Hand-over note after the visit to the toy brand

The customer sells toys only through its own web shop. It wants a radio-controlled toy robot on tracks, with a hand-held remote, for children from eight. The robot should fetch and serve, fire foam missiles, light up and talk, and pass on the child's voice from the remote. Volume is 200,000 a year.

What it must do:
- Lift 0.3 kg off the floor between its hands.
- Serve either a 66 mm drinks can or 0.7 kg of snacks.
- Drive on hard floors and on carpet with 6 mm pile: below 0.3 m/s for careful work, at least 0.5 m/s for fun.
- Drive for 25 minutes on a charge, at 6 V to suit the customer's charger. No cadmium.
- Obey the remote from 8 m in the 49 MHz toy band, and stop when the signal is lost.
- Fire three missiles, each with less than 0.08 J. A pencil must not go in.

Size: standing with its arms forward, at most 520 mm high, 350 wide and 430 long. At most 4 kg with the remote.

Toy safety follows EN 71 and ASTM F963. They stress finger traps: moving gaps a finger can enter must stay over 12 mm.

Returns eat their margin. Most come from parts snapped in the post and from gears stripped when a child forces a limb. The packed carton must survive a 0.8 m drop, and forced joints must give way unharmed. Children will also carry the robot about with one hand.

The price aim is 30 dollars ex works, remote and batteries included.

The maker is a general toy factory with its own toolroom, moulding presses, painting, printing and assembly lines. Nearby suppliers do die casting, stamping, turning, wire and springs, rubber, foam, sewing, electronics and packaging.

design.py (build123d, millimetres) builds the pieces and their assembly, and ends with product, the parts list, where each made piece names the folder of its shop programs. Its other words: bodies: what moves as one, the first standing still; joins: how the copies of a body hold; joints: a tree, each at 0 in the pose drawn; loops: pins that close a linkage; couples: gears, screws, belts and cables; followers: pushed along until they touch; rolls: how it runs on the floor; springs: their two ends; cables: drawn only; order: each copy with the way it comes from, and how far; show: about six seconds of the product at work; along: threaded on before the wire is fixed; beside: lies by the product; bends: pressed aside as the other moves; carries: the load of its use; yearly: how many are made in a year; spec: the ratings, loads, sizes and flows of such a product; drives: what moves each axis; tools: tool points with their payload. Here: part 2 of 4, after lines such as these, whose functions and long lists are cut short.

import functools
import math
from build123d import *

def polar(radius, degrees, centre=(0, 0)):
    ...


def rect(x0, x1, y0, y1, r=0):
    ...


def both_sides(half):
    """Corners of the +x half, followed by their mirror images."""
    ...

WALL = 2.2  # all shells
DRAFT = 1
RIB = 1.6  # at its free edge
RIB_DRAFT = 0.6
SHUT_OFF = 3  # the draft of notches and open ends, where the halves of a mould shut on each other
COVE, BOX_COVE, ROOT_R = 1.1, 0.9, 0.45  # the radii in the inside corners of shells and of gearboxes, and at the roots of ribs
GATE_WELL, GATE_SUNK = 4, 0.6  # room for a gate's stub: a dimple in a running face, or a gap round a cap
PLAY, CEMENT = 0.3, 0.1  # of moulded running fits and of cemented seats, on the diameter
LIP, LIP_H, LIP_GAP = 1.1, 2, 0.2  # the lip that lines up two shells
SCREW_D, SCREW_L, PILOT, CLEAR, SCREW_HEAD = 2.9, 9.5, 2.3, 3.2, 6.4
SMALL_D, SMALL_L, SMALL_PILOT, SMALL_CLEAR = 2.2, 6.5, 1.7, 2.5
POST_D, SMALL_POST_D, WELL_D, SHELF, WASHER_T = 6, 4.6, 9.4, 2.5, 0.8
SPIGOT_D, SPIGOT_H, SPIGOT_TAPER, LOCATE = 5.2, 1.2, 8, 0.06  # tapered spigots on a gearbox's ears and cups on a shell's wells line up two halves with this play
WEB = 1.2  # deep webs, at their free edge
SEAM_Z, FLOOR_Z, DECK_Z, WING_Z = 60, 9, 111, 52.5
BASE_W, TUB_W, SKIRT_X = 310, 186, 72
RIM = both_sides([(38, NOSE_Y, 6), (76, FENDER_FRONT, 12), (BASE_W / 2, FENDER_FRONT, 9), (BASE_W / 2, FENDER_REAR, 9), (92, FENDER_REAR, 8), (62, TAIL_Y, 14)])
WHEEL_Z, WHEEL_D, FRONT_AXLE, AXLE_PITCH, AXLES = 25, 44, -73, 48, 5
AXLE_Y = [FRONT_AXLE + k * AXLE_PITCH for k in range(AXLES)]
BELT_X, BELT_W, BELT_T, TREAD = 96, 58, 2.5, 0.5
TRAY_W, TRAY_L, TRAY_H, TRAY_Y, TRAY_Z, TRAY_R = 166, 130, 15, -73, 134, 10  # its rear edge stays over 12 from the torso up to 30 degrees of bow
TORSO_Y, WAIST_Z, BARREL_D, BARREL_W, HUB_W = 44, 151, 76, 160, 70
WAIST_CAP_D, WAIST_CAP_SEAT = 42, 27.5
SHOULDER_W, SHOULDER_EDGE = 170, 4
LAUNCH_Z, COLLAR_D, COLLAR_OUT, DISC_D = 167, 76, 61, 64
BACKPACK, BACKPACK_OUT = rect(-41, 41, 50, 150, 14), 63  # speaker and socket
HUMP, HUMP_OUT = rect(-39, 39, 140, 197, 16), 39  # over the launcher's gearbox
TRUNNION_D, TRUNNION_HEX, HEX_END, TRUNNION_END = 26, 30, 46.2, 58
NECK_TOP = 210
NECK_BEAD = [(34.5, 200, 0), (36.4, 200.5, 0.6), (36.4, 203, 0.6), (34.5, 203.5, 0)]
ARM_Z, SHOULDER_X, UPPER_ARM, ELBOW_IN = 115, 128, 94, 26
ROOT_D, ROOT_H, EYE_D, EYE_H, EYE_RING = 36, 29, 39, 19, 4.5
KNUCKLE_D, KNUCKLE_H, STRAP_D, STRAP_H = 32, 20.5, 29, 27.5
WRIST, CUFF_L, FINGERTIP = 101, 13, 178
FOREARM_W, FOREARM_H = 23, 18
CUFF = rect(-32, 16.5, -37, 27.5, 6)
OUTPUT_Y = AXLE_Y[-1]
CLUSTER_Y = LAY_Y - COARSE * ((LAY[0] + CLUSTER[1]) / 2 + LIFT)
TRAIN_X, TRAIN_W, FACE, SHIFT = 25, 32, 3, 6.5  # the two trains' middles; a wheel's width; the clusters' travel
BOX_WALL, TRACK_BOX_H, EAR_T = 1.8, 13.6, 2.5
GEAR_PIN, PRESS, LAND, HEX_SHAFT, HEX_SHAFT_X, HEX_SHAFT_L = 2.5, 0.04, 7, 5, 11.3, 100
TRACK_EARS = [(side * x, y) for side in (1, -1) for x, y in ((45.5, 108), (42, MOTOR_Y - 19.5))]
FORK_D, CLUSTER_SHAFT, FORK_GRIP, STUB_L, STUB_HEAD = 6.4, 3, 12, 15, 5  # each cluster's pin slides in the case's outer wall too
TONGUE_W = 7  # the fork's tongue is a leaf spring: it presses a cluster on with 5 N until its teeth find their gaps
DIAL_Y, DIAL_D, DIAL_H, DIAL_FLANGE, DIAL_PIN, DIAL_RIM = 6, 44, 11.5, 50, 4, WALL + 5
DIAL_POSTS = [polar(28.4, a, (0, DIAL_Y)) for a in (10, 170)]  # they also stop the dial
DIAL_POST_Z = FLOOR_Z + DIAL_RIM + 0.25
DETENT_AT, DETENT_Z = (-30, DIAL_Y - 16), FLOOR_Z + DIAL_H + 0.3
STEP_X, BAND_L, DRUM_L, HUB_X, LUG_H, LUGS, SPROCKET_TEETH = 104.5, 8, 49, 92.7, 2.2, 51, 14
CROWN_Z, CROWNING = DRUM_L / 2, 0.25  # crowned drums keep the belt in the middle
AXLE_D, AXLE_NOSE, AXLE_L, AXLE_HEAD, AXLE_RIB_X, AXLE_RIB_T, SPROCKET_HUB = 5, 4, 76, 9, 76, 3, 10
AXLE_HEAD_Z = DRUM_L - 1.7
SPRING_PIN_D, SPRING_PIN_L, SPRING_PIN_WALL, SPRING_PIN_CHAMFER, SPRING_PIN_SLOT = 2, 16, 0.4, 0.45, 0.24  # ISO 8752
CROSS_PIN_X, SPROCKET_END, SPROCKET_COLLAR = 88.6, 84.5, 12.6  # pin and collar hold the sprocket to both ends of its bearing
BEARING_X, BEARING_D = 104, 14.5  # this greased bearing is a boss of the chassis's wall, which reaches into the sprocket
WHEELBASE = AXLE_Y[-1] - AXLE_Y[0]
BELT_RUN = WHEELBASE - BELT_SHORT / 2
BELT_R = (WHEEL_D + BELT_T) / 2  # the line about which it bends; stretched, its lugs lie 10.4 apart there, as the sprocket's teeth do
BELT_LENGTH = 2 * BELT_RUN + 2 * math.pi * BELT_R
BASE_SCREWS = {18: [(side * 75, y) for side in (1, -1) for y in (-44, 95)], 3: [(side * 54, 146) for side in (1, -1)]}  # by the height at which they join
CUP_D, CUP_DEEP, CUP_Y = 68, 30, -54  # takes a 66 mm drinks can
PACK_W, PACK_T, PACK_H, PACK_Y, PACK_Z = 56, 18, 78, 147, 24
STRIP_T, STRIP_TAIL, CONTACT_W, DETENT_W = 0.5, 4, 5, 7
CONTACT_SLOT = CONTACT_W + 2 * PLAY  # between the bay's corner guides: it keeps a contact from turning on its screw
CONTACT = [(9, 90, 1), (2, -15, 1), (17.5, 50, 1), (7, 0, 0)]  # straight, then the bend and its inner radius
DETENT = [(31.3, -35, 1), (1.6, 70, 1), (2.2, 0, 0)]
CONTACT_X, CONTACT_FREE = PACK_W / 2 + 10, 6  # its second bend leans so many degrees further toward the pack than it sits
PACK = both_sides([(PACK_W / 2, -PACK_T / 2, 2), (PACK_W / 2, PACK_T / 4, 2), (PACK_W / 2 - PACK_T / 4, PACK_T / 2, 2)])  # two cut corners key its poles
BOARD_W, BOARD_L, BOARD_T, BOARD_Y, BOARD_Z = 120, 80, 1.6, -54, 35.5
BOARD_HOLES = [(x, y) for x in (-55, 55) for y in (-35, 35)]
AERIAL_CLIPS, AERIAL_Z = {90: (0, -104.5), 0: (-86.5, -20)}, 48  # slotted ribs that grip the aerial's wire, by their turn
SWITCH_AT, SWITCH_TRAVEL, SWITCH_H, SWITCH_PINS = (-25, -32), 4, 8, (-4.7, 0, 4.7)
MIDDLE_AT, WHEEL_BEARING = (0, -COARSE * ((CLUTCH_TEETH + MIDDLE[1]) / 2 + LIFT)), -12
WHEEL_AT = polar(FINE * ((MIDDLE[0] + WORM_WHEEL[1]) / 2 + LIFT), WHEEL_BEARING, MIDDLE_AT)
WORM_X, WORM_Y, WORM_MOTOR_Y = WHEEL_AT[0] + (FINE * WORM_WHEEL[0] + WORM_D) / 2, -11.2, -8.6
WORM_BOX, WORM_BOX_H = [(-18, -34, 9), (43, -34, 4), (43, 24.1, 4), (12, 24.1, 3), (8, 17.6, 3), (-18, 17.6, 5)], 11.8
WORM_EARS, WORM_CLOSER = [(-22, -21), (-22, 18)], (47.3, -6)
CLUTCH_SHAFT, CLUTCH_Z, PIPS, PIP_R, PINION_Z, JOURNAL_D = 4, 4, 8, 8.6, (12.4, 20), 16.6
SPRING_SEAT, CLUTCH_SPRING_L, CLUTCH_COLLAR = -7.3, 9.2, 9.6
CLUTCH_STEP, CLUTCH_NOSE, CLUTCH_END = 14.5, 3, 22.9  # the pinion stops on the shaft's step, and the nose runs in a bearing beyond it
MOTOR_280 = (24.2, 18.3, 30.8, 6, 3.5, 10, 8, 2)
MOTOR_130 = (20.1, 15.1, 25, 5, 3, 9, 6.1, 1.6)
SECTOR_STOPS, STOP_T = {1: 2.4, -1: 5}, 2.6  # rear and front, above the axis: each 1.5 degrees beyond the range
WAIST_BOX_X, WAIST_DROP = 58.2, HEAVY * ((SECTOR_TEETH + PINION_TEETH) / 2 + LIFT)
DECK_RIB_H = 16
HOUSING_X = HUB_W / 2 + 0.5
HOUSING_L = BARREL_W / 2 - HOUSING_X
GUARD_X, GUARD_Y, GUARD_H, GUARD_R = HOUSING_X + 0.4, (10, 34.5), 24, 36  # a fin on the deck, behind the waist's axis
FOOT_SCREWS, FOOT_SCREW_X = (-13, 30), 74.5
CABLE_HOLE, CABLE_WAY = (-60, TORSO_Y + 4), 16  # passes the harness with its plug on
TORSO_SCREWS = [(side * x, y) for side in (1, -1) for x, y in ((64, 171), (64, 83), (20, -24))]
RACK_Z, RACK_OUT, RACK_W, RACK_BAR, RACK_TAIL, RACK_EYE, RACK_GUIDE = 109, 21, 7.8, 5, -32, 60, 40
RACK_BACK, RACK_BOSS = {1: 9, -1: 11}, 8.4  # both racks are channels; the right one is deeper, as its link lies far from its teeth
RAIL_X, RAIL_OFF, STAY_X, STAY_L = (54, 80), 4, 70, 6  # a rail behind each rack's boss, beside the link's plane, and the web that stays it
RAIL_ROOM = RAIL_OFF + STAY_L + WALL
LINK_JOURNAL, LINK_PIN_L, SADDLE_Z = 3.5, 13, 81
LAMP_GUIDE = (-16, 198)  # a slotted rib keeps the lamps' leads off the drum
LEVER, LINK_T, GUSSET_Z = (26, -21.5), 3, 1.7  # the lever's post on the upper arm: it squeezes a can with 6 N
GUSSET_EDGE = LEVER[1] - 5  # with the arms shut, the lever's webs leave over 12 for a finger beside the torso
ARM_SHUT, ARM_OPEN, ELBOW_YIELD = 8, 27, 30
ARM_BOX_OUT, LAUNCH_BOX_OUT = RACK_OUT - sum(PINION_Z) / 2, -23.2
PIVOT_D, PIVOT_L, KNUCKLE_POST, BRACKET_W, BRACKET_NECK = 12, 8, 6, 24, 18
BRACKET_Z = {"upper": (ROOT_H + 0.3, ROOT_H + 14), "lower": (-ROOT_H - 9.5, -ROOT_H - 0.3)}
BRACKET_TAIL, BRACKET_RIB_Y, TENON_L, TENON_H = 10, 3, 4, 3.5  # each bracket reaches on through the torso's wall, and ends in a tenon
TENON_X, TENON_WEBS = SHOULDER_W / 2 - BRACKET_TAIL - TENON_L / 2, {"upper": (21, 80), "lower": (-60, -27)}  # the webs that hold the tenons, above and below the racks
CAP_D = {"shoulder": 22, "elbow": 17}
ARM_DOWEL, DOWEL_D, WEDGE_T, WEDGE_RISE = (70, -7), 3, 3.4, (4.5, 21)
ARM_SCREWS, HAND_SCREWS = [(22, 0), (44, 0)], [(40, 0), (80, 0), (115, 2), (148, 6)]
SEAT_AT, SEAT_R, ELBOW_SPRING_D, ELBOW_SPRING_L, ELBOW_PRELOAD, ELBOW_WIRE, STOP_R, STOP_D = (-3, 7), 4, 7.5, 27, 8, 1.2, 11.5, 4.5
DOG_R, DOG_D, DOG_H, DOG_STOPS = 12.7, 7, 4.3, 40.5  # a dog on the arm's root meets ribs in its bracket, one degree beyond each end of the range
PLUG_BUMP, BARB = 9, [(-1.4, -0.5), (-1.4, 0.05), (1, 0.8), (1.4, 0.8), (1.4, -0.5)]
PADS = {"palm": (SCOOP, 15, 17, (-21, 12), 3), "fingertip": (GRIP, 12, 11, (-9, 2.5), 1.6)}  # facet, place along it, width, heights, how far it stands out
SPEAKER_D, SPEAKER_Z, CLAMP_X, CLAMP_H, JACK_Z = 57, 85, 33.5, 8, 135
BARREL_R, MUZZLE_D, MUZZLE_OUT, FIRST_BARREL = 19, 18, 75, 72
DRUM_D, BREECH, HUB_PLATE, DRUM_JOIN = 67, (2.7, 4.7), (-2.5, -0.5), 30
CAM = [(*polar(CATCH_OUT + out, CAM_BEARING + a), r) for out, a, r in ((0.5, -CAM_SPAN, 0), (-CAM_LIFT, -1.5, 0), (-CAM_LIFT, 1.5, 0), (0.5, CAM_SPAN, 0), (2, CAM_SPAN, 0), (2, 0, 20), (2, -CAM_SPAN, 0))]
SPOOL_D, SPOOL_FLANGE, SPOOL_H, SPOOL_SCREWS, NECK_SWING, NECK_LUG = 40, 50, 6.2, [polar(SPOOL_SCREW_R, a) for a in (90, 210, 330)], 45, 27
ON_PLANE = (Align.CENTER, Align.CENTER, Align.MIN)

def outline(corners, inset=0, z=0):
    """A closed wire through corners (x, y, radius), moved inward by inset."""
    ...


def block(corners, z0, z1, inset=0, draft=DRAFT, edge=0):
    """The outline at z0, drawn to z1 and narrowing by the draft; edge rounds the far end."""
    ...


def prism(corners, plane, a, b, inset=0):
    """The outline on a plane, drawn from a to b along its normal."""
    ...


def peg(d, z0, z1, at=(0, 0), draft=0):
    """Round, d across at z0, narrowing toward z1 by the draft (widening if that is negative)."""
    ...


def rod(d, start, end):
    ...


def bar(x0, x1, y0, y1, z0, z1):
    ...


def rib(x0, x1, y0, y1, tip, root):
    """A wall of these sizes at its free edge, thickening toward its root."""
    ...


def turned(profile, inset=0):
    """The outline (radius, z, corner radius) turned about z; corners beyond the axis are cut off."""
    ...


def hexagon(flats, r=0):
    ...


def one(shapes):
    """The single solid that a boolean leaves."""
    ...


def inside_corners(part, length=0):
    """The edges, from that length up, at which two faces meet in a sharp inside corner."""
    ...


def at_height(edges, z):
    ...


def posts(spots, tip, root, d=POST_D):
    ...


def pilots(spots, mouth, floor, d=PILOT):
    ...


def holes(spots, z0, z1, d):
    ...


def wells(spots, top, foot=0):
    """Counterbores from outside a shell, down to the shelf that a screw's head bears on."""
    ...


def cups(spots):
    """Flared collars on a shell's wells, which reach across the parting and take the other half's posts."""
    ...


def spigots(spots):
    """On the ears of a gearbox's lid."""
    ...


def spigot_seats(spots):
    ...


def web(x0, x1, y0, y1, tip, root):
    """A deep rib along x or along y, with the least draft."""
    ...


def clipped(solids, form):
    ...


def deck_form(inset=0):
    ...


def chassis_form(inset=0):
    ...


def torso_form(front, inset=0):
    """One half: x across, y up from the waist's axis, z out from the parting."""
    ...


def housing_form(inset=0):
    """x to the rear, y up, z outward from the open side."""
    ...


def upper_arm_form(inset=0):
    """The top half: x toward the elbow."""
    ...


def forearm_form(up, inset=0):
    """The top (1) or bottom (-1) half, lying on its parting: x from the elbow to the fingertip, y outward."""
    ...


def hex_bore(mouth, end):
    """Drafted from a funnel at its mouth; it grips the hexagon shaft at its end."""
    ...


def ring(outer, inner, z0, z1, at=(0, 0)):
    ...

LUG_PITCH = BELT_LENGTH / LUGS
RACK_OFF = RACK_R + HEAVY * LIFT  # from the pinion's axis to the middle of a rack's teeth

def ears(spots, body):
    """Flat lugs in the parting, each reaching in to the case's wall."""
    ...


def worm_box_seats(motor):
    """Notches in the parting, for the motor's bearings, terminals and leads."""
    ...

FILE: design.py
def worm_box(motor, lid):
    """A half of the worm gearbox, lying on its parting."""
    d, flats, length = motor[:3]
    inner, floor, end = WORM_BOX_H - BOX_WALL, WORM_BOX_H - 1, WORM_MOTOR_Y + length
    form, lugs = block(WORM_BOX, 0, WORM_BOX_H, edge=BOX_WALL + BOX_COVE), [*WORM_EARS, WORM_CLOSER]
    hubs = ((WHEEL_AT, 1.9), (MIDDLE_AT, 4.3)) if lid else ((WHEEL_AT, 8.8), (MIDDLE_AT, 7.8))
    with BuildPart() as half:
        add([form, *ears(lugs, form), *(spigots(lugs) if lid else [])])
        add(block(WORM_BOX, 0, inner, BOX_WALL), mode=Mode.SUBTRACT)
        add([rib(WORM_X - 9, 42, WORM_MOTOR_Y - 1.9, WORM_MOTOR_Y - 0.15, 0, floor), *(peg(5.6, z, floor, at, -RIB_DRAFT) for at, z in hubs)])
        if motor is MOTOR_130:
            add(rib(WORM_X - 11, 42, end + 0.15, end + 1.9, 0, floor))
        add(peg(20.4, CLUTCH_Z + 2.3, floor, draft=-RIB_DRAFT) if lid else peg(8, 1.3 - SPRING_SEAT, floor, draft=-RIB_DRAFT))
        fillet(at_height(inside_corners(half.part), inner), BOX_COVE)
        add([rib(WORM_X + x - 0.8, WORM_X + x + 0.8, WORM_MOTOR_Y + 3, end - 7, flats / 2 + 0.03, floor) for x in (-d / 5, d / 5)])
        fillet(at_height(inside_corners(half.part), inner), ROOT_R)
        add([*worm_box_seats(motor), *posts([at for at, _ in hubs], 10.3, 0, GEAR_PIN + 0.12), *holes(WORM_EARS, -2, 4, CLEAR)], mode=Mode.SUBTRACT)
        if lid:
            add([peg(JOURNAL_D + PLAY, CLUTCH_Z + 2, WORM_BOX_H + 1, draft=DRAFT), peg(CLEAR, -2, 4, WORM_CLOSER)], mode=Mode.SUBTRACT)
        else:
            add(peg(POST_D, 1, 9, WORM_CLOSER, RIB_DRAFT))
            add([peg(CLUTCH_SHAFT + 0.15, 0, WORM_BOX_H + 1), peg(PILOT, -1, 10, WORM_CLOSER), *spigot_seats(lugs)], mode=Mode.SUBTRACT)
    return half.part


def make_worm_box_case():
    return mirror(worm_box(MOTOR_280, False), Plane.XY)


def make_worm_box_lid():
    return worm_box(MOTOR_280, True)


def make_launcher_box_case():
    return mirror(worm_box(MOTOR_130, False), Plane.XY)


def make_launcher_box_lid():
    with BuildPart() as lid:
        add(worm_box(MOTOR_130, True))
        add(block(CAM, BREECH[0] - 0.7 - LAUNCH_BOX_OUT, WORM_BOX_H - 1, draft=-RIB_DRAFT))  # the cam that trips the catches
    return lid.part


# ---------------------------------------------------------------- base

def lip(corners, z1):
    return one(block(corners, 0, z1, LIP + LIP_GAP, draft=0) - block(corners, 0, z1, WALL, draft=0))


def rebate(corners, z1):
    return block(corners, 0, z1, LIP, draft=0)


def rear_axle(side):
    return Plane((0, OUTPUT_Y, WHEEL_Z - SEAM_Z), (0, 1, 0), (side, 0, 0))


def axle_holes(side, reach):
    steps = ((AXLE_NOSE, AXLE_RIB_X - 0.5), (AXLE_D, AXLE_RIB_X + AXLE_RIB_T))  # a pin's shoulder stops on the rib
    holes = [rod(d - PRESS, (side * x, y, WHEEL_Z - SEAM_Z), (side * reach, y, WHEEL_Z - SEAM_Z)) for y in AXLE_Y[:-1] for d, x in steps]
    return [*holes, rear_axle(side) * peg(SPROCKET_HUB + PLAY, CROSS_PIN_X, BEARING_X + 1, draft=-0.55)]


def switch_dish(grow=0):
    """Room for a fingertip round the main switch's lever"""
    return Pos(SWITCH_AT[0], BOARD_Y + SWITCH_AT[1], -SEAM_Z) * block(rect(-11, 11, -6, 6, 3), BOARD_Z - SWITCH_H + grow, FLOOR_Z, -grow, draft=-3)


def make_chassis():
    floor, z = FLOOR_Z - SEAM_Z + 1, lambda height: height - SEAM_Z
    board = [(x, BOARD_Y + y) for x, y in BOARD_HOLES]
    contacts = [(side * CONTACT_X, PACK_Y) for side in (1, -1)]
    fixings = [(TRACK_EARS, WHEEL_Z - EAR_T, PILOT), (board, BOARD_Z, PILOT), (DIAL_POSTS, DIAL_POST_Z, SMALL_PILOT), ([DETENT_AT], DETENT_Z, SMALL_PILOT), (contacts, PACK_Z, SMALL_PILOT)]
    pack_x, pack_front, pack_rear = PACK_W / 2 + 0.4, PACK_Y - PACK_T / 2 - 0.4, PACK_Y + PACK_T / 2 + 0.4
    with BuildPart() as chassis:
        add(chassis_form())
        add(chassis_form(WALL), mode=Mode.SUBTRACT)
        fillet(inside_corners(chassis.part, WHEELBASE), COVE)  # along the tub and the wings
        fillet(inside_corners(chassis.part, SKIRT_X), ROOT_R)  # behind the chin
        add([rear_axle(side) * peg(BEARING_D, BEARING_X, TUB_W / 2 - WALL, draft=-DRAFT) for side in (1, -1)])
        fillet(chassis.edges(Select.NEW), COVE)
        add(lip(RIM, LIP_H))
        inside = [s for spots, top, d in fixings for s in posts(spots, z(top), floor - 1, POST_D if d == PILOT else SMALL_POST_D)]
        inside += [s for foot, spots in BASE_SCREWS.items() for s in posts(spots, foot, floor - 1, WELL_D)]
        for side in (1, -1):
            inside += [rib(side * AXLE_RIB_X, side * (AXLE_RIB_X + AXLE_RIB_T), y - half, y + half, z(WHEEL_Z + 6), floor - 1) for y, half in zip(AXLE_Y, (12, 5, 5, 5))]
            inside += [rib(side * 88, side * 92, FRONT_AXLE - 5, FRONT_AXLE + 5, z(WHEEL_Z + 6), floor - 1)]  # the front axle bears the belt's pull
            inside += [rib(side * 11, side * 13, pack_front - 1, pack_rear + 1, z(PACK_Z), floor - 1)]
            for y0, y1, y2 in ((pack_front - RIB, pack_front, PACK_Y - CONTACT_SLOT / 2), (pack_rear + RIB, pack_rear, PACK_Y + CONTACT_SLOT / 2)):  # corner guides of the battery bay
                inside.append(block([(side * x, y, 0) for x, y in ((8, y0), (pack_x + RIB, y0), (pack_x + RIB, y2), (pack_x, y2), (pack_x, y1), (8, y1))], z(PACK_Z + 26), floor - 1, draft=-0.5))
        clip = one(rib(-5, 5, -RIB / 2, RIB / 2, z(AERIAL_Z + 3), floor - 1) - block(rect(-0.6, 0.6, -2, 2), z(AERIAL_Z - 0.6), z(AERIAL_Z + 4), draft=-DRAFT))
        inside += [Pos(*at) * Rot(0, 0, turn) * clip for turn, at in AERIAL_CLIPS.items()]
        add(clipped([*inside, switch_dish(2)], chassis_form(WALL / 2).fuse(bar(-89, 89, -90, 152, -1, 30))))
        bottom = max((face for face in chassis.faces() if abs(face.center().Z - z(FLOOR_Z + WALL)) < 0.01), key=lambda face: face.area)
        fillet([edge for root in bottom.inner_wires() if root.length > math.pi * POST_D for edge in root.edges()], ROOT_R)  # not the small posts, which stop the dial
        switch = (SWITCH_AT[0], BOARD_Y + SWITCH_AT[1])
        add([*(s for spots, top, d in fixings for s in pilots(spots, z(top), max(z(top) - 9, floor), d)), *axle_holes(1, 100), *axle_holes(-1, 100),
             *(s for foot, spots in BASE_SCREWS.items() for at in spots for s in (peg(SCREW_HEAD, foot - SHELF, floor - 2, at, -RIB_DRAFT), peg(CLEAR, foot + 1, foot - SHELF - 1, at))),
             peg(DIAL_D + PLAY, floor - 2, floor + 2, (0, DIAL_Y)), switch_dish(), Pos(*switch) * bar(-6.9, 6.9, -4, 4, floor, z(BOARD_Z))], mode=Mode.SUBTRACT)
    return chassis.part


WAIST_OPENING = rect(WAIST_BOX_X - PINION_Z[1] - 0.3, 70.8, TORSO_Y - 28.5, TORSO_Y + 35, 1)
FOOT_SPOTS = [(side * FOOT_SCREW_X, TORSO_Y + y) for side in (1, -1) for y in FOOT_SCREWS]


def pinion_bearing():
    """Open above: the nose of the waist pinion's shaft lies in it"""
    r, z = CLUTCH_NOSE / 2 + 0.06, WAIST_Z - WAIST_DROP - SEAM_Z
    return prism([(TORSO_Y - r, z + 5, 0), (TORSO_Y - r, z - r, r - 0.01), (TORSO_Y + r, z - r, r - 0.01), (TORSO_Y + r, z + 5, 0)], Plane.YZ, WAIST_BOX_X - CLUTCH_END - 0.3, WAIST_OPENING[0][0] + 1)


def cup_holder(grow, top):
    cup = peg(CUP_D + 2 * grow, DECK_Z - SEAM_Z - CUP_DEEP - grow, top, (0, CUP_Y), -DRAFT)
    return cup.fillet(COVE + grow, cup.edges().sort_by(Axis.Z)[:1])


def gear_guard():
    """Shuts the corner of the left housing's mouth that the torso's hub leaves open, and keeps fingers from the sector"""
    top, axis = DECK_Z - SEAM_Z, WAIST_Z - SEAM_Z
    fin = rib(GUARD_X, GUARD_X + RIB, *(TORSO_Y + y for y in GUARD_Y), top + GUARD_H, top - 1)
    return one(fin - rod(2 * GUARD_R, (0, TORSO_Y, axis), (BARREL_W / 2, TORSO_Y, axis)))


def make_deck():
    top, (edge, front, _), (_, rear, _) = DECK_Z - SEAM_Z, *WAIST_OPENING[::2]
    ribs = [*(rib(-90, 90, y, y + RIB, top - DECK_RIB_H, top) for y in (front - RIB - 0.4, rear + 0.4)), rib(edge - 2.6, edge - 0.2, front - 1, rear + 1, top - DECK_RIB_H, top)]  # they carry that bearing
    with BuildPart() as deck:
        add(deck_form())
        add(deck_form(WALL), mode=Mode.SUBTRACT)
        add(cup_holder(WALL, top - 1))
        fillet(at_height(inside_corners(deck.part), top - WALL), COVE)
        add(clipped([*ribs, *(s for foot, spots in BASE_SCREWS.items() for s in posts(spots, foot, top))], deck_form(WALL / 2)))
        fillet(at_height(inside_corners(deck.part, TUB_W / 2), top - WALL), ROOT_R)
        add([deck_rim(), gear_guard()])
        add([cup_holder(0, top + 1), rebate(RIM, LIP_H + 0.2), prism(WAIST_OPENING, Plane.XY, top - 3, top + 1), peg(CABLE_WAY, top - 3, top + 1, CABLE_HOLE), pinion_bearing(),
             Pos(0, PACK_Y) * prism(PACK, Plane.XY, 10, top, -0.6), *holes(FOOT_SPOTS, top - 3, top + 1, CLEAR),
             *(s for foot, spots in BASE_SCREWS.items() for s in pilots(spots, foot, foot + 24))], mode=Mode.SUBTRACT)
    return deck.part


def deck_rim():
    """The band by which hull, nose and fenders stand on the chassis."""
    return one(block(RIM, 0, 4.2, draft=4, edge=1) - deck_form(WALL - 0.2))


def make_tray():
    plan, spigot = rect(-TRAY_W / 2, TRAY_W / 2, -TRAY_L / 2, TRAY_L / 2, TRAY_R), (0, CUP_Y - TRAY_Y)
    foot = DECK_Z - CUP_DEEP - TRAY_Z
    with BuildPart() as tray:
        add(block(plan, 0, -TRAY_H, draft=8, edge=3))
        add(block(plan, 0, WALL - TRAY_H, WALL, draft=8, edge=1), mode=Mode.SUBTRACT)
        add(one(peg(CUP_D - 0.5, foot, 1 - TRAY_H, spigot, -DRAFT) - peg(CUP_D - 3.7, foot, 1 - TRAY_H, spigot, 0.5)))  # stands in the cup holder
        fillet(inside_corners(tray.part), ROOT_R)
        chamfer(tray.edges().group_by(Axis.Z)[0].sort_by(SortBy.RADIUS)[-1], 0.7)
    return tray.part


def along_belt(s, out):
    """A point s along the belt's middle line from its top, and out from its inside."""
    r, s = WHEEL_D / 2, (s + BELT_RUN / 2) % BELT_LENGTH
    way, s = (1, s) if s < BELT_LENGTH / 2 else (-1, s - BELT_LENGTH / 2)
    x, y = (s - BELT_RUN / 2, r + out) if s < BELT_RUN else polar(r + out, 90 - math.degrees((s - BELT_RUN) / BELT_R), (BELT_RUN / 2, 0))
    return way * x, way * y, 0


def make_belt():
    with BuildPart() as belt:
        with BuildSketch():
            SlotCenterToCenter(BELT_RUN, WHEEL_D + 2 * BELT_T)
            add([Face(outline([along_belt(k * LUG_PITCH / 2 + s, out) for s, out in ((-1.5, 1.5), (-1, BELT_T + TREAD), (1, BELT_T + TREAD), (1.5, 1.5))])) for k in range(2 * LUGS)])
            SlotCenterToCenter(BELT_RUN, WHEEL_D, mode=Mode.SUBTRACT)
        extrude(amount=BELT_W, dir=(0, 0, 1))
        add([prism([along_belt(k * LUG_PITCH + s, out) for s, out in ((-2, 0.5), (-1.4, -LUG_H), (1.4, -LUG_H), (2, 0.5))], Plane.XY, 0, BAND_L) for k in range(LUGS)])
    return belt.part


def wheel_body(hub, hub_end):
    """The drum runs from z = 0 outward; the band behind it clears the belt's lugs."""
    r, band = WHEEL_D / 2, WHEEL_D / 2 - LUG_H - 0.15
    return turned([(0, hub_end, 0), (hub / 2, hub_end, 0), (hub / 2 + 0.55, DRUM_L - 3.7, 0), (band - 1.8, DRUM_L - 3.7, 0.5), (band - 1.25, -BAND_L, 0), (band - 0.1, -BAND_L, 0), (band, 0, 0),
                   (r - CROWNING, 0, 0), (r, CROWN_Z, 0), (r - CROWNING, DRUM_L, 1.5), (17, DRUM_L, 0), (15.5, DRUM_L - 1.5, 0), (8.5, DRUM_L - 1.5, 0), (7, DRUM_L, 0), (0, DRUM_L, 0)])


WHEEL_MID = (DRUM_L - BAND_L) / 2  # where the bore is narrowest


def make_road_wheel():
    with BuildPart() as wheel:
        add(wheel_body(8.8, HUB_X - STEP_X))
        add([*(peg(AXLE_D + 0.2, WHEEL_MID, end, draft=-RIB_DRAFT) for end in (HUB_X - STEP_X, DRUM_L)), peg(AXLE_HEAD + 0.8, DRUM_L, DRUM_L - 2, draft=DRAFT)], mode=Mode.SUBTRACT)
    return wheel.part


def cross_hole(z):
    return rod(SPRING_PIN_D, (0, -SPROCKET_HUB, z), (0, SPROCKET_HUB, z))


SHAFT_END = HEX_SHAFT_X + HEX_SHAFT_L - STEP_X  # the shaft stops on the floor of the sprocket's bore, with the pin's holes in line


def moulded_sprocket():
    r, end = WHEEL_D / 2, SPROCKET_END - STEP_X
    with BuildPart() as sprocket:
        add([wheel_body(SPROCKET_HUB - 0.1, end), peg(SPROCKET_COLLAR, BEARING_X + PLAY - STEP_X, DRUM_L - 3, draft=-RIB_DRAFT)])
        with PolarLocations(0, SPROCKET_TEETH):
            add(prism([(r - LUG_H - 0.9, -2.55, 0), (r - 0.45, -2.35, 0), (r - 0.45, 2.35, 0), (r - LUG_H - 0.9, 2.55, 0)], Plane.XY, -BAND_L, 0))
        add([hex_bore(end, SHAFT_END), peg(6.2, SHAFT_END + WALL, DRUM_L, draft=-RIB_DRAFT)], mode=Mode.SUBTRACT)
    return sprocket.part


def make_sprocket():
    with BuildPart() as sprocket:
        add(moulded_sprocket())
        add(cross_hole(CROSS_PIN_X - STEP_X), mode=Mode.SUBTRACT)
    return sprocket.part


def make_hex_shaft():
    with BuildPart() as shaft:
        with BuildSketch():
            RegularPolygon(HEX_SHAFT / 2, 6, major_radius=False)
        extrude(amount=HEX_SHAFT_L)
        add(cross_hole(CROSS_PIN_X - HEX_SHAFT_X), mode=Mode.SUBTRACT)
    return shaft.part


def stepped(*steps):
    """Half the section of a headed pin, from steps (diameter, from, to) that rise; both ends are chamfered."""
    corners = [(d / 2, z) for d, *ends in steps for z in ends]
    (r0, z0), (r1, z1) = corners[0], corners[-1]
    return [(0, z0), (r0 - 0.3, z0), (r0, z0 + 0.5), *corners[1:-1], (r1, z1 - 0.3), (r1 - 0.3, z1), (0, z1)]


AXLE_STEP = AXLE_RIB_X + AXLE_RIB_T - STEP_X - AXLE_HEAD_Z + 0.1
CLUSTER_ROOM, LINK_ROOM = SHIFT + 0.3, LINK_T + 0.3
WHEEL_PIN = stepped((AXLE_NOSE, -AXLE_L, AXLE_STEP), (AXLE_D, AXLE_STEP, 0), (AXLE_HEAD, 0, 1.6))
LINK_PIN = stepped((GEAR_PIN, -LINK_PIN_L, -LINK_ROOM), (LINK_JOURNAL, -LINK_ROOM, 0), (STUB_HEAD + 0.5, 0, 1))
CLUSTER_PIN = stepped((CLUSTER_SHAFT, -CLUSTER_ROOM - FORK_GRIP, 0), (STUB_HEAD, 0, 1), (CLUSTER_SHAFT, 1, 1 + STUB_L))
CLUTCH_PIN = stepped((CLUTCH_SHAFT, SPRING_SEAT - 4.2, SPRING_SEAT - 1), (CLUTCH_COLLAR, SPRING_SEAT - 1, SPRING_SEAT), (CLUTCH_SHAFT, SPRING_SEAT, CLUTCH_STEP), (CLUTCH_NOSE, CLUTCH_STEP, CLUTCH_END))


def revolved(section):
    with BuildPart() as part:
        with BuildSketch(Plane.XZ):
            with BuildLine():
                Polyline(*section, close=True)
            make_face()
        revolve(axis=Axis.Z)
    return part.part


def make_wheel_pin():
    return revolved(WHEEL_PIN)


def make_link_pin():
    return revolved(LINK_PIN)


def make_cluster_pin():
    return revolved(CLUSTER_PIN)


def make_clutch_shaft():
    return revolved(CLUTCH_PIN)


FORK_HALF = TRAIN_X - SHIFT / 2 - 0.15
FORK_HOLE = FORK_HALF - FORK_GRIP  # the pins stop on the floors of their holes


def make_shift_fork():
    """Its origin lies between the two clusters, on their axis"""
    slot = DIAL_Y - CLUSTER_Y
    with BuildPart() as fork:
        with BuildSketch():
            add(Face(outline(both_sides([(6, slot - 8.5, 3), (6, slot + 6, 2), (TONGUE_W / 2, slot + 11, 2), (TONGUE_W / 2, 0, 0)]))))
            with Locations((0, slot - SHIFT / 4)):
                SlotCenterToCenter(SHIFT / 2 + 0.6, DIAL_PIN + 0.2, rotation=90, mode=Mode.SUBTRACT)
        extrude(amount=1.5, both=True)
        Cylinder(FORK_D / 2, 2 * FORK_HALF, rotation=(0, 90, 0))
        add([rod(CLUSTER_SHAFT - PRESS, (side * FORK_HOLE, 0, 0), (side * FORK_HALF, 0, 0)) for side in (1, -1)], mode=Mode.SUBTRACT)
        add([block(rect(1.4 - FORK_HOLE, FORK_HOLE - 1.4, -1.2, 1.2), side * FORK_D / 2, side) for side in (1, -1)], mode=Mode.SUBTRACT)
    return fork.part


def make_speed_dial():
    """Its face lies flush with the underside; x points to the eccentric pin"""
    with BuildPart() as dial:
        add([peg(DIAL_D, WALL, 0), peg(DIAL_D, WALL, DIAL_H, draft=DRAFT), peg(DIAL_FLANGE, WALL, WALL + 2), block(rect(20, 29, -2.6, 2.6), WALL, WALL + 2, draft=0)])
        add(one(peg(DIAL_FLANGE, WALL + 2, DIAL_RIM, draft=DRAFT) - peg(DIAL_FLANGE - 2.6, WALL + 2, DIAL_RIM, draft=-DRAFT)))  # the washers bear on this rim
        add(peg(DIAL_D - 2 * WALL, 0, DIAL_H - 2.6, draft=DRAFT), mode=Mode.SUBTRACT)
        add([rib(-20.5, 20.5, -1.2, 1.2, 0.5, DIAL_H - 1), peg(DIAL_PIN, DIAL_H - 1, WHEEL_Z - FLOOR_Z + 1.8, (SHIFT / 2, 0))])
        add([prism([(-1.6, DIAL_H + 0.1, 0), (0, DIAL_H - 1, 0), (1.6, DIAL_H + 0.1, 0)], Plane.XZ, side * 10, side * 23) for side in (1, -1)], mode=Mode.SUBTRACT)  # the detent's notches
    return dial.part


def bent_strip(steps, width):
    """Spring strip with a screw hole at the origin, running along x."""
    at, heading, rails = Vector(-STRIP_TAIL, 0, STRIP_T / 2), 0, ([], [])
    way = lambda degrees: Vector(math.cos(math.radians(degrees)), 0, math.sin(math.radians(degrees)))
    for length, angle, r in steps:
        end = at + way(heading) * length
        centre = end + way(heading + 90) * math.copysign(r + STRIP_T / 2, angle)
        for rail, off in zip(rails, (STRIP_T / 2, -STRIP_T / 2)):
            rail.append(Edge.make_line(at + way(heading + 90) * off, end + way(heading + 90) * off))
            if angle:
                rail.append(Edge.make_three_point_arc(*(centre + way(heading + 90 + angle * f) * (off - math.copysign(r + STRIP_T / 2, angle)) for f in (0, 0.5, 1))))
        heading += angle
        at = centre - way(heading + 90) * math.copysign(r + STRIP_T / 2, angle)
    section = Face(Wire([*rails[0], *rails[1], Edge.make_line(rails[0][0] @ 0, rails[1][0] @ 0), Edge.make_line(rails[0][-1] @ 1, rails[1][-1] @ 1)]))
    with BuildPart() as strip:
        extrude(section, width / 2, both=True)
        Cylinder(SMALL_CLEAR / 2, 2, mode=Mode.SUBTRACT)
    return strip.part


def make_battery_contact():
    return bent_strip(CONTACT, CONTACT_W)


def make_dial_spring():
    return bent_strip(DETENT, DETENT_W)


def make_main_board():
    with BuildPart() as board:
        with BuildSketch():
            RectangleRounded(BOARD_W, BOARD_L, 2)
            with Locations(*BOARD_HOLES):
                Circle(CLEAR / 2, mode=Mode.SUBTRACT)
            with Locations(*[(SWITCH_AT[0] + x, SWITCH_AT[1]) for x in SWITCH_PINS]):
                Circle(0.8, mode=Mode.SUBTRACT)
        extrude(amount=BOARD_T)
    return board.part


# ---------------------------------------------------------------- waist housings: x to the rear, y up, z outward

FOOT_Y = DECK_Z - WAIST_Z
BEARING_Z = HEX_END + 0.4 - HOUSING_X


def housing_foot(drive):
    """What is cut through the flat foot: the screws' pilot holes and the way for the gearbox or the harness."""
    screws = [rod(PILOT, (x, FOOT_Y - 1, FOOT_SCREW_X - HOUSING_X), (x, FOOT_Y + 8.5, FOOT_SCREW_X - HOUSING_X)) for x in FOOT_SCREWS]
    return [*screws, bar(-19, 35, FOOT_Y - 1, FOOT_Y + 3, -1, 35) if drive else bar(4 - CABLE_WAY / 2, 4 + CABLE_WAY / 2, FOOT_Y - 1, FOOT_Y + 3, -1, 33)]


def housing(drive):
    end = HOUSING_L - 1
    spots = [(-y, -WAIST_DROP - x) for x, y in WORM_EARS] if drive else []
    with BuildPart() as part:
        add(housing_form())
        add(housing_form(WALL), mode=Mode.SUBTRACT)
        add([peg(33, BEARING_Z, end, draft=-RIB_DRAFT), *posts(spots, WAIST_BOX_X + EAR_T - HOUSING_X, end),
             *clipped([rib(x - 3, x + 3, FOOT_Y - 2, FOOT_Y + 10, FOOT_SCREW_X - HOUSING_X - 2.8, end) for x in FOOT_SCREWS], housing_form(WALL / 2))])
        if drive:  # hard stops of the sector, and webs that tie the gearbox's posts to the walls and the bearing
            tip = WAIST_BOX_X + EAR_T - HOUSING_X
            add(clipped([*(rib(side * 30, side * 40, y, y + STOP_T, 2, end) for side, y in SECTOR_STOPS.items()), web(-40, 40, spots[0][1], spots[0][1], tip, end)], housing_form(WALL / 2)))
            add([web(15, math.hypot(x, y), 0, 0, tip, end).rotate(Axis.Z, math.degrees(math.atan2(y, x))) for x, y in spots])
        else:  # the harness leaves the bearing here
            add(block(rect(-CABLE_WAY / 2, CABLE_WAY / 2, -20, -8), BEARING_Z - 1, end - 4), mode=Mode.SUBTRACT)
        add([peg(TRUNNION_D + PLAY, BEARING_Z, HOUSING_L, draft=-RIB_DRAFT), peg(WAIST_CAP_D + 2 * GATE_SUNK, HOUSING_L - 0.8, HOUSING_L + 1), peg(WAIST_CAP_SEAT, HOUSING_L - 3.7, HOUSING_L),
             bar(-50, 50, FOOT_Y - 5, FOOT_Y, -1, 50), *pilots(spots, WAIST_BOX_X + EAR_T - HOUSING_X, end - 2), *housing_foot(drive)], mode=Mode.SUBTRACT)
    return part.part


def make_left_waist_housing():
    return housing(True)


def make_right_waist_housing():
    return mirror(housing(False), Plane.YZ)


def make_waist_cap():
    r, seat = WAIST_CAP_D / 2, (WAIST_CAP_SEAT - CEMENT) / 2
    with BuildPart() as cap:
        add(turned([(0, 1.4, 0), (11.5, 0.6, 0), (11.6, -2.8, 0), (seat - 0.4, -2.8, 0), (seat, -2.3, 0), (seat, 0, 0), (r, 0, 0), (r, 1.6, 0.8), (10, 3.2, 40), (0, 3.3, 0)]))
        add(block(hexagon(15), 2, 4.8, draft=8))  # a sham bolt head
    return cap.part

# ---------------------------------------------------------------- torso halves: x across, y up from the waist's axis, z out from the parting

def box_ears(height):
    return [(y, height - x) for x, y in WORM_EARS]


def torso_windows():
    """Notches in the parting, for the shoulder brackets and the neck."""
    notches = [block(rect(side * (SHOULDER_W / 2 - 4), side * (SHOULDER_W / 2 + 0.5), ARM_Z + z0, ARM_Z + z1), BRACKET_NECK / 2 + 0.1, -0.1, -0.05, -SHUT_OFF) for side in (1, -1) for z0, z1 in BRACKET_Z.values()]
    return [*notches, one(rod(SPOOL_D + PLAY, (0, NECK_TOP - 5, 0), (0, NECK_TOP + 2, 0)) & block(rect(-30, 30, 100, NECK_TOP + 1.5), -0.1, 30, draft=SHUT_OFF))]


def tenon_webs():
    """Notched for the brackets' tenons: with the torso's wall they take an arm's load as a couple"""
    webs = []
    for kind, (low, high) in TENON_WEBS.items():
        foot = BRACKET_Z[kind][0]
        notch = block(rect(-WALL, WALL, foot, foot + TENON_H), BRACKET_NECK / 2 + 0.1, -0.1, -0.05, -SHUT_OFF)
        webs += [Pos(side * TENON_X, ARM_Z) * one(web(0, 0, low, high, 0, 70) - notch) for side in (1, -1)]
    return webs


def link_slots():
    return [block(rect(side * (SHOULDER_W / 2 - 4), side * SHOULDER_W / 2, ARM_Z - 4.5, ARM_Z + 4.5), RACK_OUT + 13, -0.1, draft=-SHUT_OFF) for side in (1, -1)]


def neck_bead():
    return one(turned(NECK_BEAD).rotate(Axis.X, -90) & bar(-60, 60, 100, NECK_TOP, 0, 60))


def arm_drive_frame():
    """The racks' guides, the pinion's outer bearing, and the webs and saddle that hold the arms' gearbox against a rack's thrust"""
    lid, floor, ear = RACK_OUT - RACK_W / 2, RACK_OUT + RACK_W / 2 + 0.15, ARM_BOX_OUT + EAR_T
    high, low = (side * (RACK_OFF + RACK_BACK[side] + 0.15) for side in (1, -1))
    guides = [(0, low, high), (RACK_GUIDE, RACK_OFF + 1.1, high), (-RACK_GUIDE, low, -RACK_OFF - 1.1)]
    ribs = [one(rib(x - RIB / 2, x + RIB / 2, RACK_Z + a - 4, RACK_Z + b + 4, lid, 70) - block(rect(x - 3, x + 3, RACK_Z + a, RACK_Z + b), floor, lid - 1, draft=-RIB_DRAFT)) for x, a, b in guides]
    spots, sides = box_ears(RACK_Z), (WORM_BOX[0][1], WORM_BOX[2][1])
    saddle = one(web(sides[0] - 6, sides[1] + 6, SADDLE_Z, SADDLE_Z, ear + 1, 70) - block(rect(*sides, SADDLE_Z - 3, SADDLE_Z + 3), ARM_BOX_OUT, ARM_BOX_OUT + WORM_BOX_H + 0.1, -0.06))
    ties = [web(spots[0][0], spots[1][0], spots[0][1] - 1, spots[0][1] - 1, ear, 70), web(-RACK_GUIDE / 2 - 1, RACK_GUIDE / 2 - 2, RACK_Z, RACK_Z, floor, 70)]
    gussets = [s for x, y in spots for s in (web(x, x, y - 2.8, y + 5, ear, 70), web(x, x, RACK_Z, y, floor, 70))]
    return [*ribs, saddle, *ties, *gussets, *posts(spots, ear, 70, 5.4), *posts([(0, RACK_Z)], floor, 70, 5.4)]


def round_torso_corners(half):
    """Inside the hub and under the neck's top, and at the roots of the trunnions, which carry the torso."""
    corners, inside = inside_corners(half.part, TRUNNION_D), set(half.edges(Select.LAST))
    fillet([edge for edge in corners if edge in inside], COVE)
    fillet([edge for edge in inside_corners(half.part, TRUNNION_D) if (edge @ 0.5).Y < TRUNNION_D / 2], ROOT_R)


def make_torso_front():
    with BuildPart() as front:
        add([torso_form(True), neck_bead()])
        add(block(rect(-6, 6, LAUNCH_Z + 30, NECK_TOP - 2.5, 5), 30, 39.5, edge=3))  # the pip over the launcher
        add(torso_form(True, WALL), mode=Mode.SUBTRACT)
        round_torso_corners(front)
        add(clipped([*posts(TORSO_SCREWS, 0, 70), *arm_drive_frame(), *tenon_webs()], torso_form(True, WALL / 2)))
        fillet([edge for edge in inside_corners(front.part, 60) if abs((edge @ 0.5).Y - SADDLE_Z) < WALL], ROOT_R)
        nose = ARM_BOX_OUT + CLUTCH_END
        add([*torso_windows(), *link_slots(), peg(DISC_D + 0.4, COLLAR_OUT - 4, COLLAR_OUT + 1, (0, LAUNCH_Z)), *pilots(TORSO_SCREWS, 0, 21),
             *pilots(box_ears(RACK_Z), ARM_BOX_OUT + EAR_T, ARM_BOX_OUT + 26), *pilots([(0, RACK_Z)], nose - 3, nose + 12, CLUTCH_NOSE + 0.18)], mode=Mode.SUBTRACT)
    return front.part


BACK_IN = BACKPACK_OUT - WALL
CLAMP_SPOTS = [(side * CLAMP_X, SPEAKER_Z) for side in (1, -1)]


def rack_rails():
    """They reach across the parting to the racks' bosses, and take the side thrust of the links"""
    tip, (start, end) = RACK_BOSS / 2 + PLAY - RACK_OUT, RAIL_X
    room = torso_form(False, WALL / 2).fuse(block(rect(-end, end, ARM_Z - RAIL_ROOM, ARM_Z + RAIL_ROOM), 1, tip - 1))
    rails = [web(start, SHOULDER_W / 2, -RAIL_OFF, -RAIL_OFF, tip, 70), web(STAY_X, STAY_X, -RAIL_OFF - STAY_L, -RAIL_OFF, tip, 70)]
    return clipped([Pos(0, ARM_Z) * Rot(0, 0, turn) * rail for turn in (0, 180) for rail in rails], room)


def make_torso_back():
    mounts = [(-x, y) for x, y in box_ears(LAUNCH_Z)]
    stop = NECK_LUG * math.sin(math.radians(NECK_SWING)) + 2.1
    x, y = -LAMP_GUIDE[0], LAMP_GUIDE[1]
    guide = one(rib(x - RIB / 2, x + RIB / 2, y - 3.5, y + 3.5, 8, 45) - block(rect(x - 2, x + 2, y - 0.6, y + 0.6), 14, 7, draft=-DRAFT))
    with BuildPart() as back:
        add([torso_form(False), neck_bead()])
        add(torso_form(False, WALL), mode=Mode.SUBTRACT)
        round_torso_corners(back)
        add(clipped([*posts(TORSO_SCREWS, 0, 70, WELL_D), *posts(mounts, EAR_T - LAUNCH_BOX_OUT, 70), *posts(CLAMP_SPOTS, BACK_IN - 1 - CLAMP_H, 70, SMALL_POST_D),
                     *(rib(side * stop, side * (stop + STOP_T), NECK_TOP - SPOOL_H, NECK_TOP + 2, 16, 40) for side in (1, -1)), guide, *tenon_webs()], torso_form(False, WALL / 2)))
        add([*cups(TORSO_SCREWS), *rack_rails()])
        fillet([edge for edge in inside_corners(back.part) for at in [edge @ 0.5] if abs(at.Y - ARM_Z) < RAIL_ROOM and abs(at.X) > RAIL_X[0] - WALL and at.Z > WALL], ROOT_R)
        add(ring(SPEAKER_D + 3, SPEAKER_D + 0.3, BACK_IN - 2.5, BACK_IN + 1, (0, SPEAKER_Z)))
        slots = [Pos(0, SPEAKER_Z + y) * prism(rect(-half, half, -1.25, 1.25, 1.2), Plane.XY, BACK_IN - 1, BACKPACK_OUT + 1) for y in range(-20, 21, 5) for half in [round(math.sqrt(24 ** 2 - y ** 2))]]
        add([*torso_windows(), *wells(TORSO_SCREWS, 70), *slots, peg(8.2, BACK_IN - 1, BACKPACK_OUT + 1, (0, JACK_Z)), *pilots(mounts, EAR_T - LAUNCH_BOX_OUT, HUMP_OUT - 2),
             *pilots(CLAMP_SPOTS, BACK_IN - 1 - CLAMP_H, BACK_IN, SMALL_PILOT)], mode=Mode.SUBTRACT)
    return back.part


def make_speaker_clamp():
    """Its foot bears on the speaker's rim"""
    high = CLAMP_H - 0.5
    with BuildPart() as clamp:
        with BuildSketch(Plane.XY.offset(high)):
            Circle(SPEAKER_D / 2 + 1)
            SlotCenterToCenter(2 * CLAMP_X, 8)
            with Locations((CLAMP_X, 0), (-CLAMP_X, 0)):
                Circle(SMALL_CLEAR / 2, mode=Mode.SUBTRACT)
        extrude(amount=1.6)
        add(peg(SPEAKER_D - 0.3, 0, high, draft=-DRAFT))
        add(peg(SPEAKER_D - 3.6, 0, high + 2, draft=-DRAFT), mode=Mode.SUBTRACT)
    return clamp.part


def bracket(kind):
    """Open below. The pivot is the origin, and the torso lies toward -x."""
    z0, z1 = BRACKET_Z[kind]
    wall = SHOULDER_W / 2 - SHOULDER_X
    tail = wall - BRACKET_TAIL
    eye, top = (EYE_D, ROOT_H + EYE_H) if kind == "upper" else (ROOT_D - 4, z1)
    with BuildPart() as part:
        add([peg(eye, z0, top, draft=DRAFT), block(rect(wall + 0.1, -6, -BRACKET_W / 2, BRACKET_W / 2), z0, z1, edge=1.5)])
        if kind == "upper":
            add(one(peg(eye + 1, top - EYE_RING, top) - peg(eye - 1.8, top - EYE_RING, top, draft=DRAFT)), mode=Mode.SUBTRACT)  # the step under its top ring
            fillet(part.edges().group_by(Axis.Z)[-1], 1.5)
        add([block(rect(tail, wall + 1, -BRACKET_NECK / 2, BRACKET_NECK / 2), z0, z1, draft=RIB_DRAFT), block(rect(wall - 4.8, wall - WALL - 0.3, -BRACKET_W / 2, BRACKET_W / 2), z0, z1, draft=RIB_DRAFT)])
        add(block(rect(tail - TENON_L, tail + 1, -BRACKET_NECK / 2, BRACKET_NECK / 2), z0, z0 + TENON_H, draft=RIB_DRAFT))
        room = peg(eye - 2 * WALL, z0, top - 3, draft=DRAFT)
        add([room.fillet(COVE, room.edges().sort_by(Axis.Z)[-1:]), block(rect(wall + 2.3, -6, WALL - BRACKET_W / 2, BRACKET_W / 2 - WALL), z0, z1 - WALL, edge=COVE),
             *(block(rect(x0, x1, WALL - BRACKET_NECK / 2, BRACKET_NECK / 2 - WALL), z0, z1 - WALL) for x0, x1 in ((wall - 2.6, wall + 3), (tail + WALL, wall - 4.8)))], mode=Mode.SUBTRACT)
        add(peg(PIVOT_D + 4, z0, top - 1, draft=-DRAFT))
        if kind == "upper":
            add([rib(7.5, 18, -STOP_T / 2, STOP_T / 2, z0, top - 2).rotate(Axis.Z, side * DOG_STOPS) for side in (1, -1)])
        else:  # the shallow lower bracket bears the arm, and two ribs run through its neck
            add([rib(tail + 1, -6, y - WEB / 2, y + WEB / 2, z0, z1 - 1) for y in (-BRACKET_RIB_Y, BRACKET_RIB_Y)])
        add(peg(PIVOT_D + PLAY, z0, top, draft=-DRAFT), mode=Mode.SUBTRACT)
        if kind == "upper":
            add([peg(CAP_D["shoulder"] + 2 * GATE_SUNK, top - 1.6, top, draft=-5), peg(PIVOT_D + 1, top - 3.7, top)], mode=Mode.SUBTRACT)
    return part.part


def make_upper_bracket():
    return bracket("upper")


def make_lower_bracket():
    return bracket("lower")


def pivot_cap(d, bore):
    with BuildPart() as cap:
        Cylinder(d / 2, 1, align=ON_PLANE)
        add(ring(bore - CEMENT, bore - 2.6, -2, 0))
        chamfer(cap.edges().group_by(Axis.Z)[0].sort_by(SortBy.RADIUS)[-1], 0.3)
    return cap.part


def make_shoulder_cap():
    return pivot_cap(CAP_D["shoulder"], PIVOT_D + 1)


def make_elbow_cap():
    return pivot_cap(CAP_D["elbow"], KNUCKLE_POST + PLAY)


# ---------------------------------------------------------------- arms: the left one's pieces, x along the arm, y outward

GUSSET = [(4, -15, 0), (LEVER[0] - 5, GUSSET_EDGE, 5), (LEVER[0] + 7, GUSSET_EDGE, 8), (66, -13, 0)]
SEAT_AS_DRAWN = (Pos(UPPER_ARM, 0) * Rot(0, 0, -ELBOW_IN) * Pos(*SEAT_AT)).position
SPRING_END = SEAT_AS_DRAWN.X - math.sqrt(SEAT_R ** 2 - (ELBOW_SPRING_D / 2 - ELBOW_WIRE) ** 2)  # where its bore sits on the knuckle's dome


def knuckle_room():
    return peg(KNUCKLE_D + 0.8, KNUCKLE_H + 0.3, -1, (UPPER_ARM, 0), -SHUT_OFF)


WEDGE_FACE = SPRING_END - ELBOW_SPRING_L
WEDGE_BACK = WEDGE_FACE - ELBOW_PRELOAD  # until the wedge goes in, the spring lies slack against the rib here


def underside(x):
    """The depth of an upper arm's skin, so far from the shoulder."""
    return ROOT_H - 1 - (x - 20) * (ROOT_H - KNUCKLE_H - 4) / (UPPER_ARM - 20)


def wedge_slot():
    y = SEAT_AS_DRAWN.Y
    return bar(WEDGE_BACK, WEDGE_FACE + CEMENT, y - (WEDGE_T + CEMENT) / 2, y + (WEDGE_T + CEMENT) / 2, underside(WEDGE_FACE) - WALL - 0.5, ROOT_H)


def make_spring_wedge():
    """Pushed up into the closed arm and cemented, it puts the preload on the elbow's spring; x as in the arm, y up"""
    full, tip = WEDGE_RISE
    ends = [(x, -underside(x)) for x in (WEDGE_BACK - 1.2, WEDGE_BACK, WEDGE_FACE, WEDGE_FACE + 1.2)]
    head = [ends[1], ends[0], (ends[0][0], ends[0][1] - 1.4), (ends[3][0], ends[3][1] - 1.4), ends[3], ends[2]]
    with BuildPart() as wedge:
        with BuildSketch():
            Polygon(*head, (WEDGE_FACE, full), (WEDGE_BACK + 0.8, tip), (WEDGE_BACK, tip), align=None)
        extrude(amount=WEDGE_T / 2, both=True)
    return wedge.part


@functools.cache
def upper_arm(up):
    """The top (1) or bottom (-1) half, lying on its parting."""
    elbow, strap, y = (UPPER_ARM, 0), KNUCKLE_H + 0.3, SEAT_AS_DRAWN.Y
    with BuildPart() as half:
        add([upper_arm_form(), prism(GUSSET, Plane.XY, GUSSET_Z, GUSSET_Z + WALL), peg(PIVOT_D, ROOT_H - 1, ROOT_H + PIVOT_L, draft=RIB_DRAFT)])
        add([upper_arm_form(WALL), peg(PIVOT_D - 4, ROOT_H - 3, ROOT_H + PIVOT_L - 2, draft=RIB_DRAFT), knuckle_room()], mode=Mode.SUBTRACT)
        spring_room = rod(ELBOW_SPRING_D + 1, (WEDGE_BACK, y, 0), (UPPER_ARM, y, 0))
        wedge_room = block(rect(WEDGE_BACK, WEDGE_FACE, y - WEDGE_T / 2 - CEMENT, y + WEDGE_T / 2 + CEMENT), 30, -1, draft=-0.55)
        cradles = [s for x in (WEDGE_BACK + 3.5, WEDGE_FACE + 7) for s in rib(x, x + RIB, 0, 16, 0, 30).cut(spring_room, wedge_room).solids()]
        add(clipped([*posts(ARM_SCREWS, 0, 40, POST_D if up > 0 else WELL_D), *posts([ARM_DOWEL], 0, 40), rib(WEDGE_BACK - STOP_T, WEDGE_BACK - 0.25, -16, 16, 0, 30),
                     web(WEDGE_BACK - 9, WEDGE_BACK - 2, y, y, 0, 30), *cradles, peg(KNUCKLE_POST + 4, strap, 40, elbow, -RIB_DRAFT),
                     peg(STOP_D, KNUCKLE_H - 2.2, 40, (UPPER_ARM - STOP_R, 0), -RIB_DRAFT), rib(UPPER_ARM - STOP_R - 3, UPPER_ARM - STOP_R + 1.2, -11, 11, strap, 40)], upper_arm_form(WALL / 2)))
        add(peg(KNUCKLE_POST + PLAY, strap - 1, STRAP_H + 1, elbow), mode=Mode.SUBTRACT)
        if up > 0:
            dog = polar(DOG_R, 90 - (ARM_OPEN - ARM_SHUT) / 2)
            add([peg(DOG_D, ROOT_H - 1, ROOT_H + DOG_H, dog, DRAFT), peg(DOWEL_D, 0, -3, ARM_DOWEL, 2)])
            add([*pilots(ARM_SCREWS, 0, 21), peg(3.2, ROOT_H - 3, ROOT_H + DOG_H - 2, dog, DRAFT), peg(4.2, 0, 5, LEVER), peg(CAP_D["elbow"] + 2 * GATE_SUNK, STRAP_H - 1.1, STRAP_H + 1, elbow)], mode=Mode.SUBTRACT)
        else:
            add([peg(4, GUSSET_Z + 1, -GUSSET_Z - WALL, LEVER, RIB_DRAFT), *cups(ARM_SCREWS)])  # the link's post
            add([*wells(ARM_SCREWS, 40), *pilots([ARM_DOWEL], 0, 18, DOWEL_D + LOCATE), wedge_slot()], mode=Mode.SUBTRACT)
    return half.part


def snap_holes(reach):
    return [rod(3.6, (PLUG_BUMP, side * 10.5, 0), (PLUG_BUMP, side * reach, 0)) for side in (1, -1)]


def make_knuckle():
    """A socket for the forearm in front, a pocket for the elbow's spring behind."""
    y, z = FOREARM_W / 2 + 0.12, FOREARM_H + 0.12
    section = lambda corners, x0, x1, draft: Plane.YZ * block(corners, x0, x1, draft=draft)
    notch = [STOP_R * math.sin(math.radians(a)) + side * (STOP_D / 2 + 0.04) for a, side in ((-ELBOW_IN, -1), (ELBOW_YIELD - ELBOW_IN, 1))]
    with BuildPart() as knuckle:
        add(one(peg(KNUCKLE_D, -KNUCKLE_H, KNUCKLE_H) & section(rect(-20, 20, -KNUCKLE_H, KNUCKLE_H), 0, -20, RIB_DRAFT).fuse(section(rect(-20, 20, -KNUCKLE_H, KNUCKLE_H), 0, 20, RIB_DRAFT))))
        add([section(rect(-y - 2.3, y + 2.3, -KNUCKLE_H + 0.05, KNUCKLE_H - 0.05, 4), 0, 17, RIB_DRAFT), peg(KNUCKLE_POST, -KNUCKLE_H - 3.2, KNUCKLE_H + 3.2)])
        chamfer([e for end in (0, -1) for e in knuckle.edges().group_by(Axis.Z)[end]], 0.4)
        add([section(rect(-y, y, -z, z, 2.5), -0.1, 20, -0.5), section(rect(-y - 0.5, y + 0.5, -z, z, 2), SEAT_AT[0], -20, -RIB_DRAFT), *snap_holes(20),
             section(rect(-20, 20, -z - 0.1, z + 0.1), -9, -20, -RIB_DRAFT), section(rect(*notch, -30, 30), -7.4, -20, -0.5)], mode=Mode.SUBTRACT)
        with Locations((*SEAT_AT, 0)):
            Sphere(SEAT_R, arc_size1=0, rotation=(0, -90, 0), align=ON_PLANE)
        add(Plane.YZ * peg(4, 0, SEAT_AT[0] - 1.5, (SEAT_AT[1], 0), DRAFT), mode=Mode.SUBTRACT)
    return knuckle.part


def pad_place(kind):
    """On its facet of the hand: x along it, y into the hand."""
    (a, b), along = PADS[kind][:2]
    turn = math.degrees(math.atan2(b[1] - a[1], b[0] - a[0]))
    return Pos(*polar(along, turn, a)) * Rot(0, 0, turn)


def pad_window(kind, up):
    width, heights = PADS[kind][2:4]
    return pad_place(kind) * block(rect(2 - width / 2, width / 2 - 2, -1.5, WALL + 2), -0.1, abs(heights[up > 0]) - (1.2 if up > 0 else 2), draft=SHUT_OFF)


@functools.cache
def forearm(up):
    with BuildPart() as half:
        add(forearm_form(up))
        add([prism([(PLUG_BUMP + x, side * (FOREARM_W / 2 + y), 0) for x, y in BARB], Plane.XY, 0, 1) for side in (1, -1)])  # snap into the knuckle
        add(forearm_form(up, WALL), mode=Mode.SUBTRACT)
        add(clipped(posts(HAND_SCREWS, 0, 40, POST_D if up > 0 else WELL_D), forearm_form(up, WALL / 2)))
        if up < 0:
            add(cups(HAND_SCREWS))
        add([*(pilots(HAND_SCREWS, 0, 12) if up > 0 else wells(HAND_SCREWS, 45)), *(pad_window(kind, up) for kind in PADS)], mode=Mode.SUBTRACT)
    return half.part


def pad(kind):
    width, (low, high), out = PADS[kind][2:]
    with BuildPart() as part:
        for z, neck in ((low, low + 2), (high, high - 1.2)):
            add([block(rect(-width / 2, width / 2, -out, 0, 0.7), 0, z, draft=RIB_DRAFT),
                 one(block(rect(2 - width / 2, width / 2 - 2, -9, 9), 0, neck, draft=SHUT_OFF) & block(rect(-width, width, -0.6, WALL + 1), 0, z, draft=RIB_DRAFT)),
                 block(rect(1 - width / 2, width / 2 - 1, WALL + 0.3, WALL + 1.8), 0, neck, draft=RIB_DRAFT)])
    return part.part


def make_palm_pad():
    return pad("palm")


def make_fingertip_pad():
    return pad("fingertip")


@functools.cache
def cuff():
    """Its rim lies on z = 0, against the hand; x outward, y up."""
    bore = rect(-FOREARM_W / 2 - 0.1, FOREARM_W / 2 + 0.1, -FOREARM_H - 0.1, FOREARM_H + 0.1, 2.5)
    with BuildPart() as part:
        add(block(CUFF, 0, -CUFF_L, draft=9, edge=1.5))
        add(block(CUFF, 0, WALL - CUFF_L, 2, draft=9), mode=Mode.SUBTRACT)
        add(block(bore, 0, 1 - CUFF_L, -2, draft=-RIB_DRAFT))
        add([block(bore, 0, -CUFF_L - 1, draft=-0.5), block(rect(-FOREARM_W / 2 - 0.9, FOREARM_W / 2 + 0.9, -1.9, 1.9), 0, -CUFF_L - 1, draft=-0.5)], mode=Mode.SUBTRACT)  # grooves pass the plug's barbs
    return part.part


def make_left_upper_arm_top():
    return upper_arm(1)


def make_left_upper_arm_bottom():
    return mirror(upper_arm(-1), Plane.XY)


def make_right_upper_arm_top():
    return mirror(upper_arm(1), Plane.XZ)


def make_right_upper_arm_bottom():
    return mirror(make_left_upper_arm_bottom(), Plane.XZ)


def make_left_forearm_top():
    return forearm(1)


def make_left_forearm_bottom():
    return mirror(forearm(-1), Plane.XY)


def make_right_forearm_top():
    return mirror(forearm(1), Plane.XZ)


def make_right_forearm_bottom():
    return mirror(make_left_forearm_bottom(), Plane.XZ)


def make_left_cuff():
    return cuff()


def make_right_cuff():
    return mirror(cuff(), Plane.YZ)


# ---------------------------------------------------------------- launcher: z forward, one barrel on x

BARREL_SPOTS, DRUM_SCREWS = [polar(BARREL_R, 120 * k) for k in range(3)], [polar(22, 60 + 120 * k) for k in range(3)]
DISC_IN = COLLAR_OUT - WALL
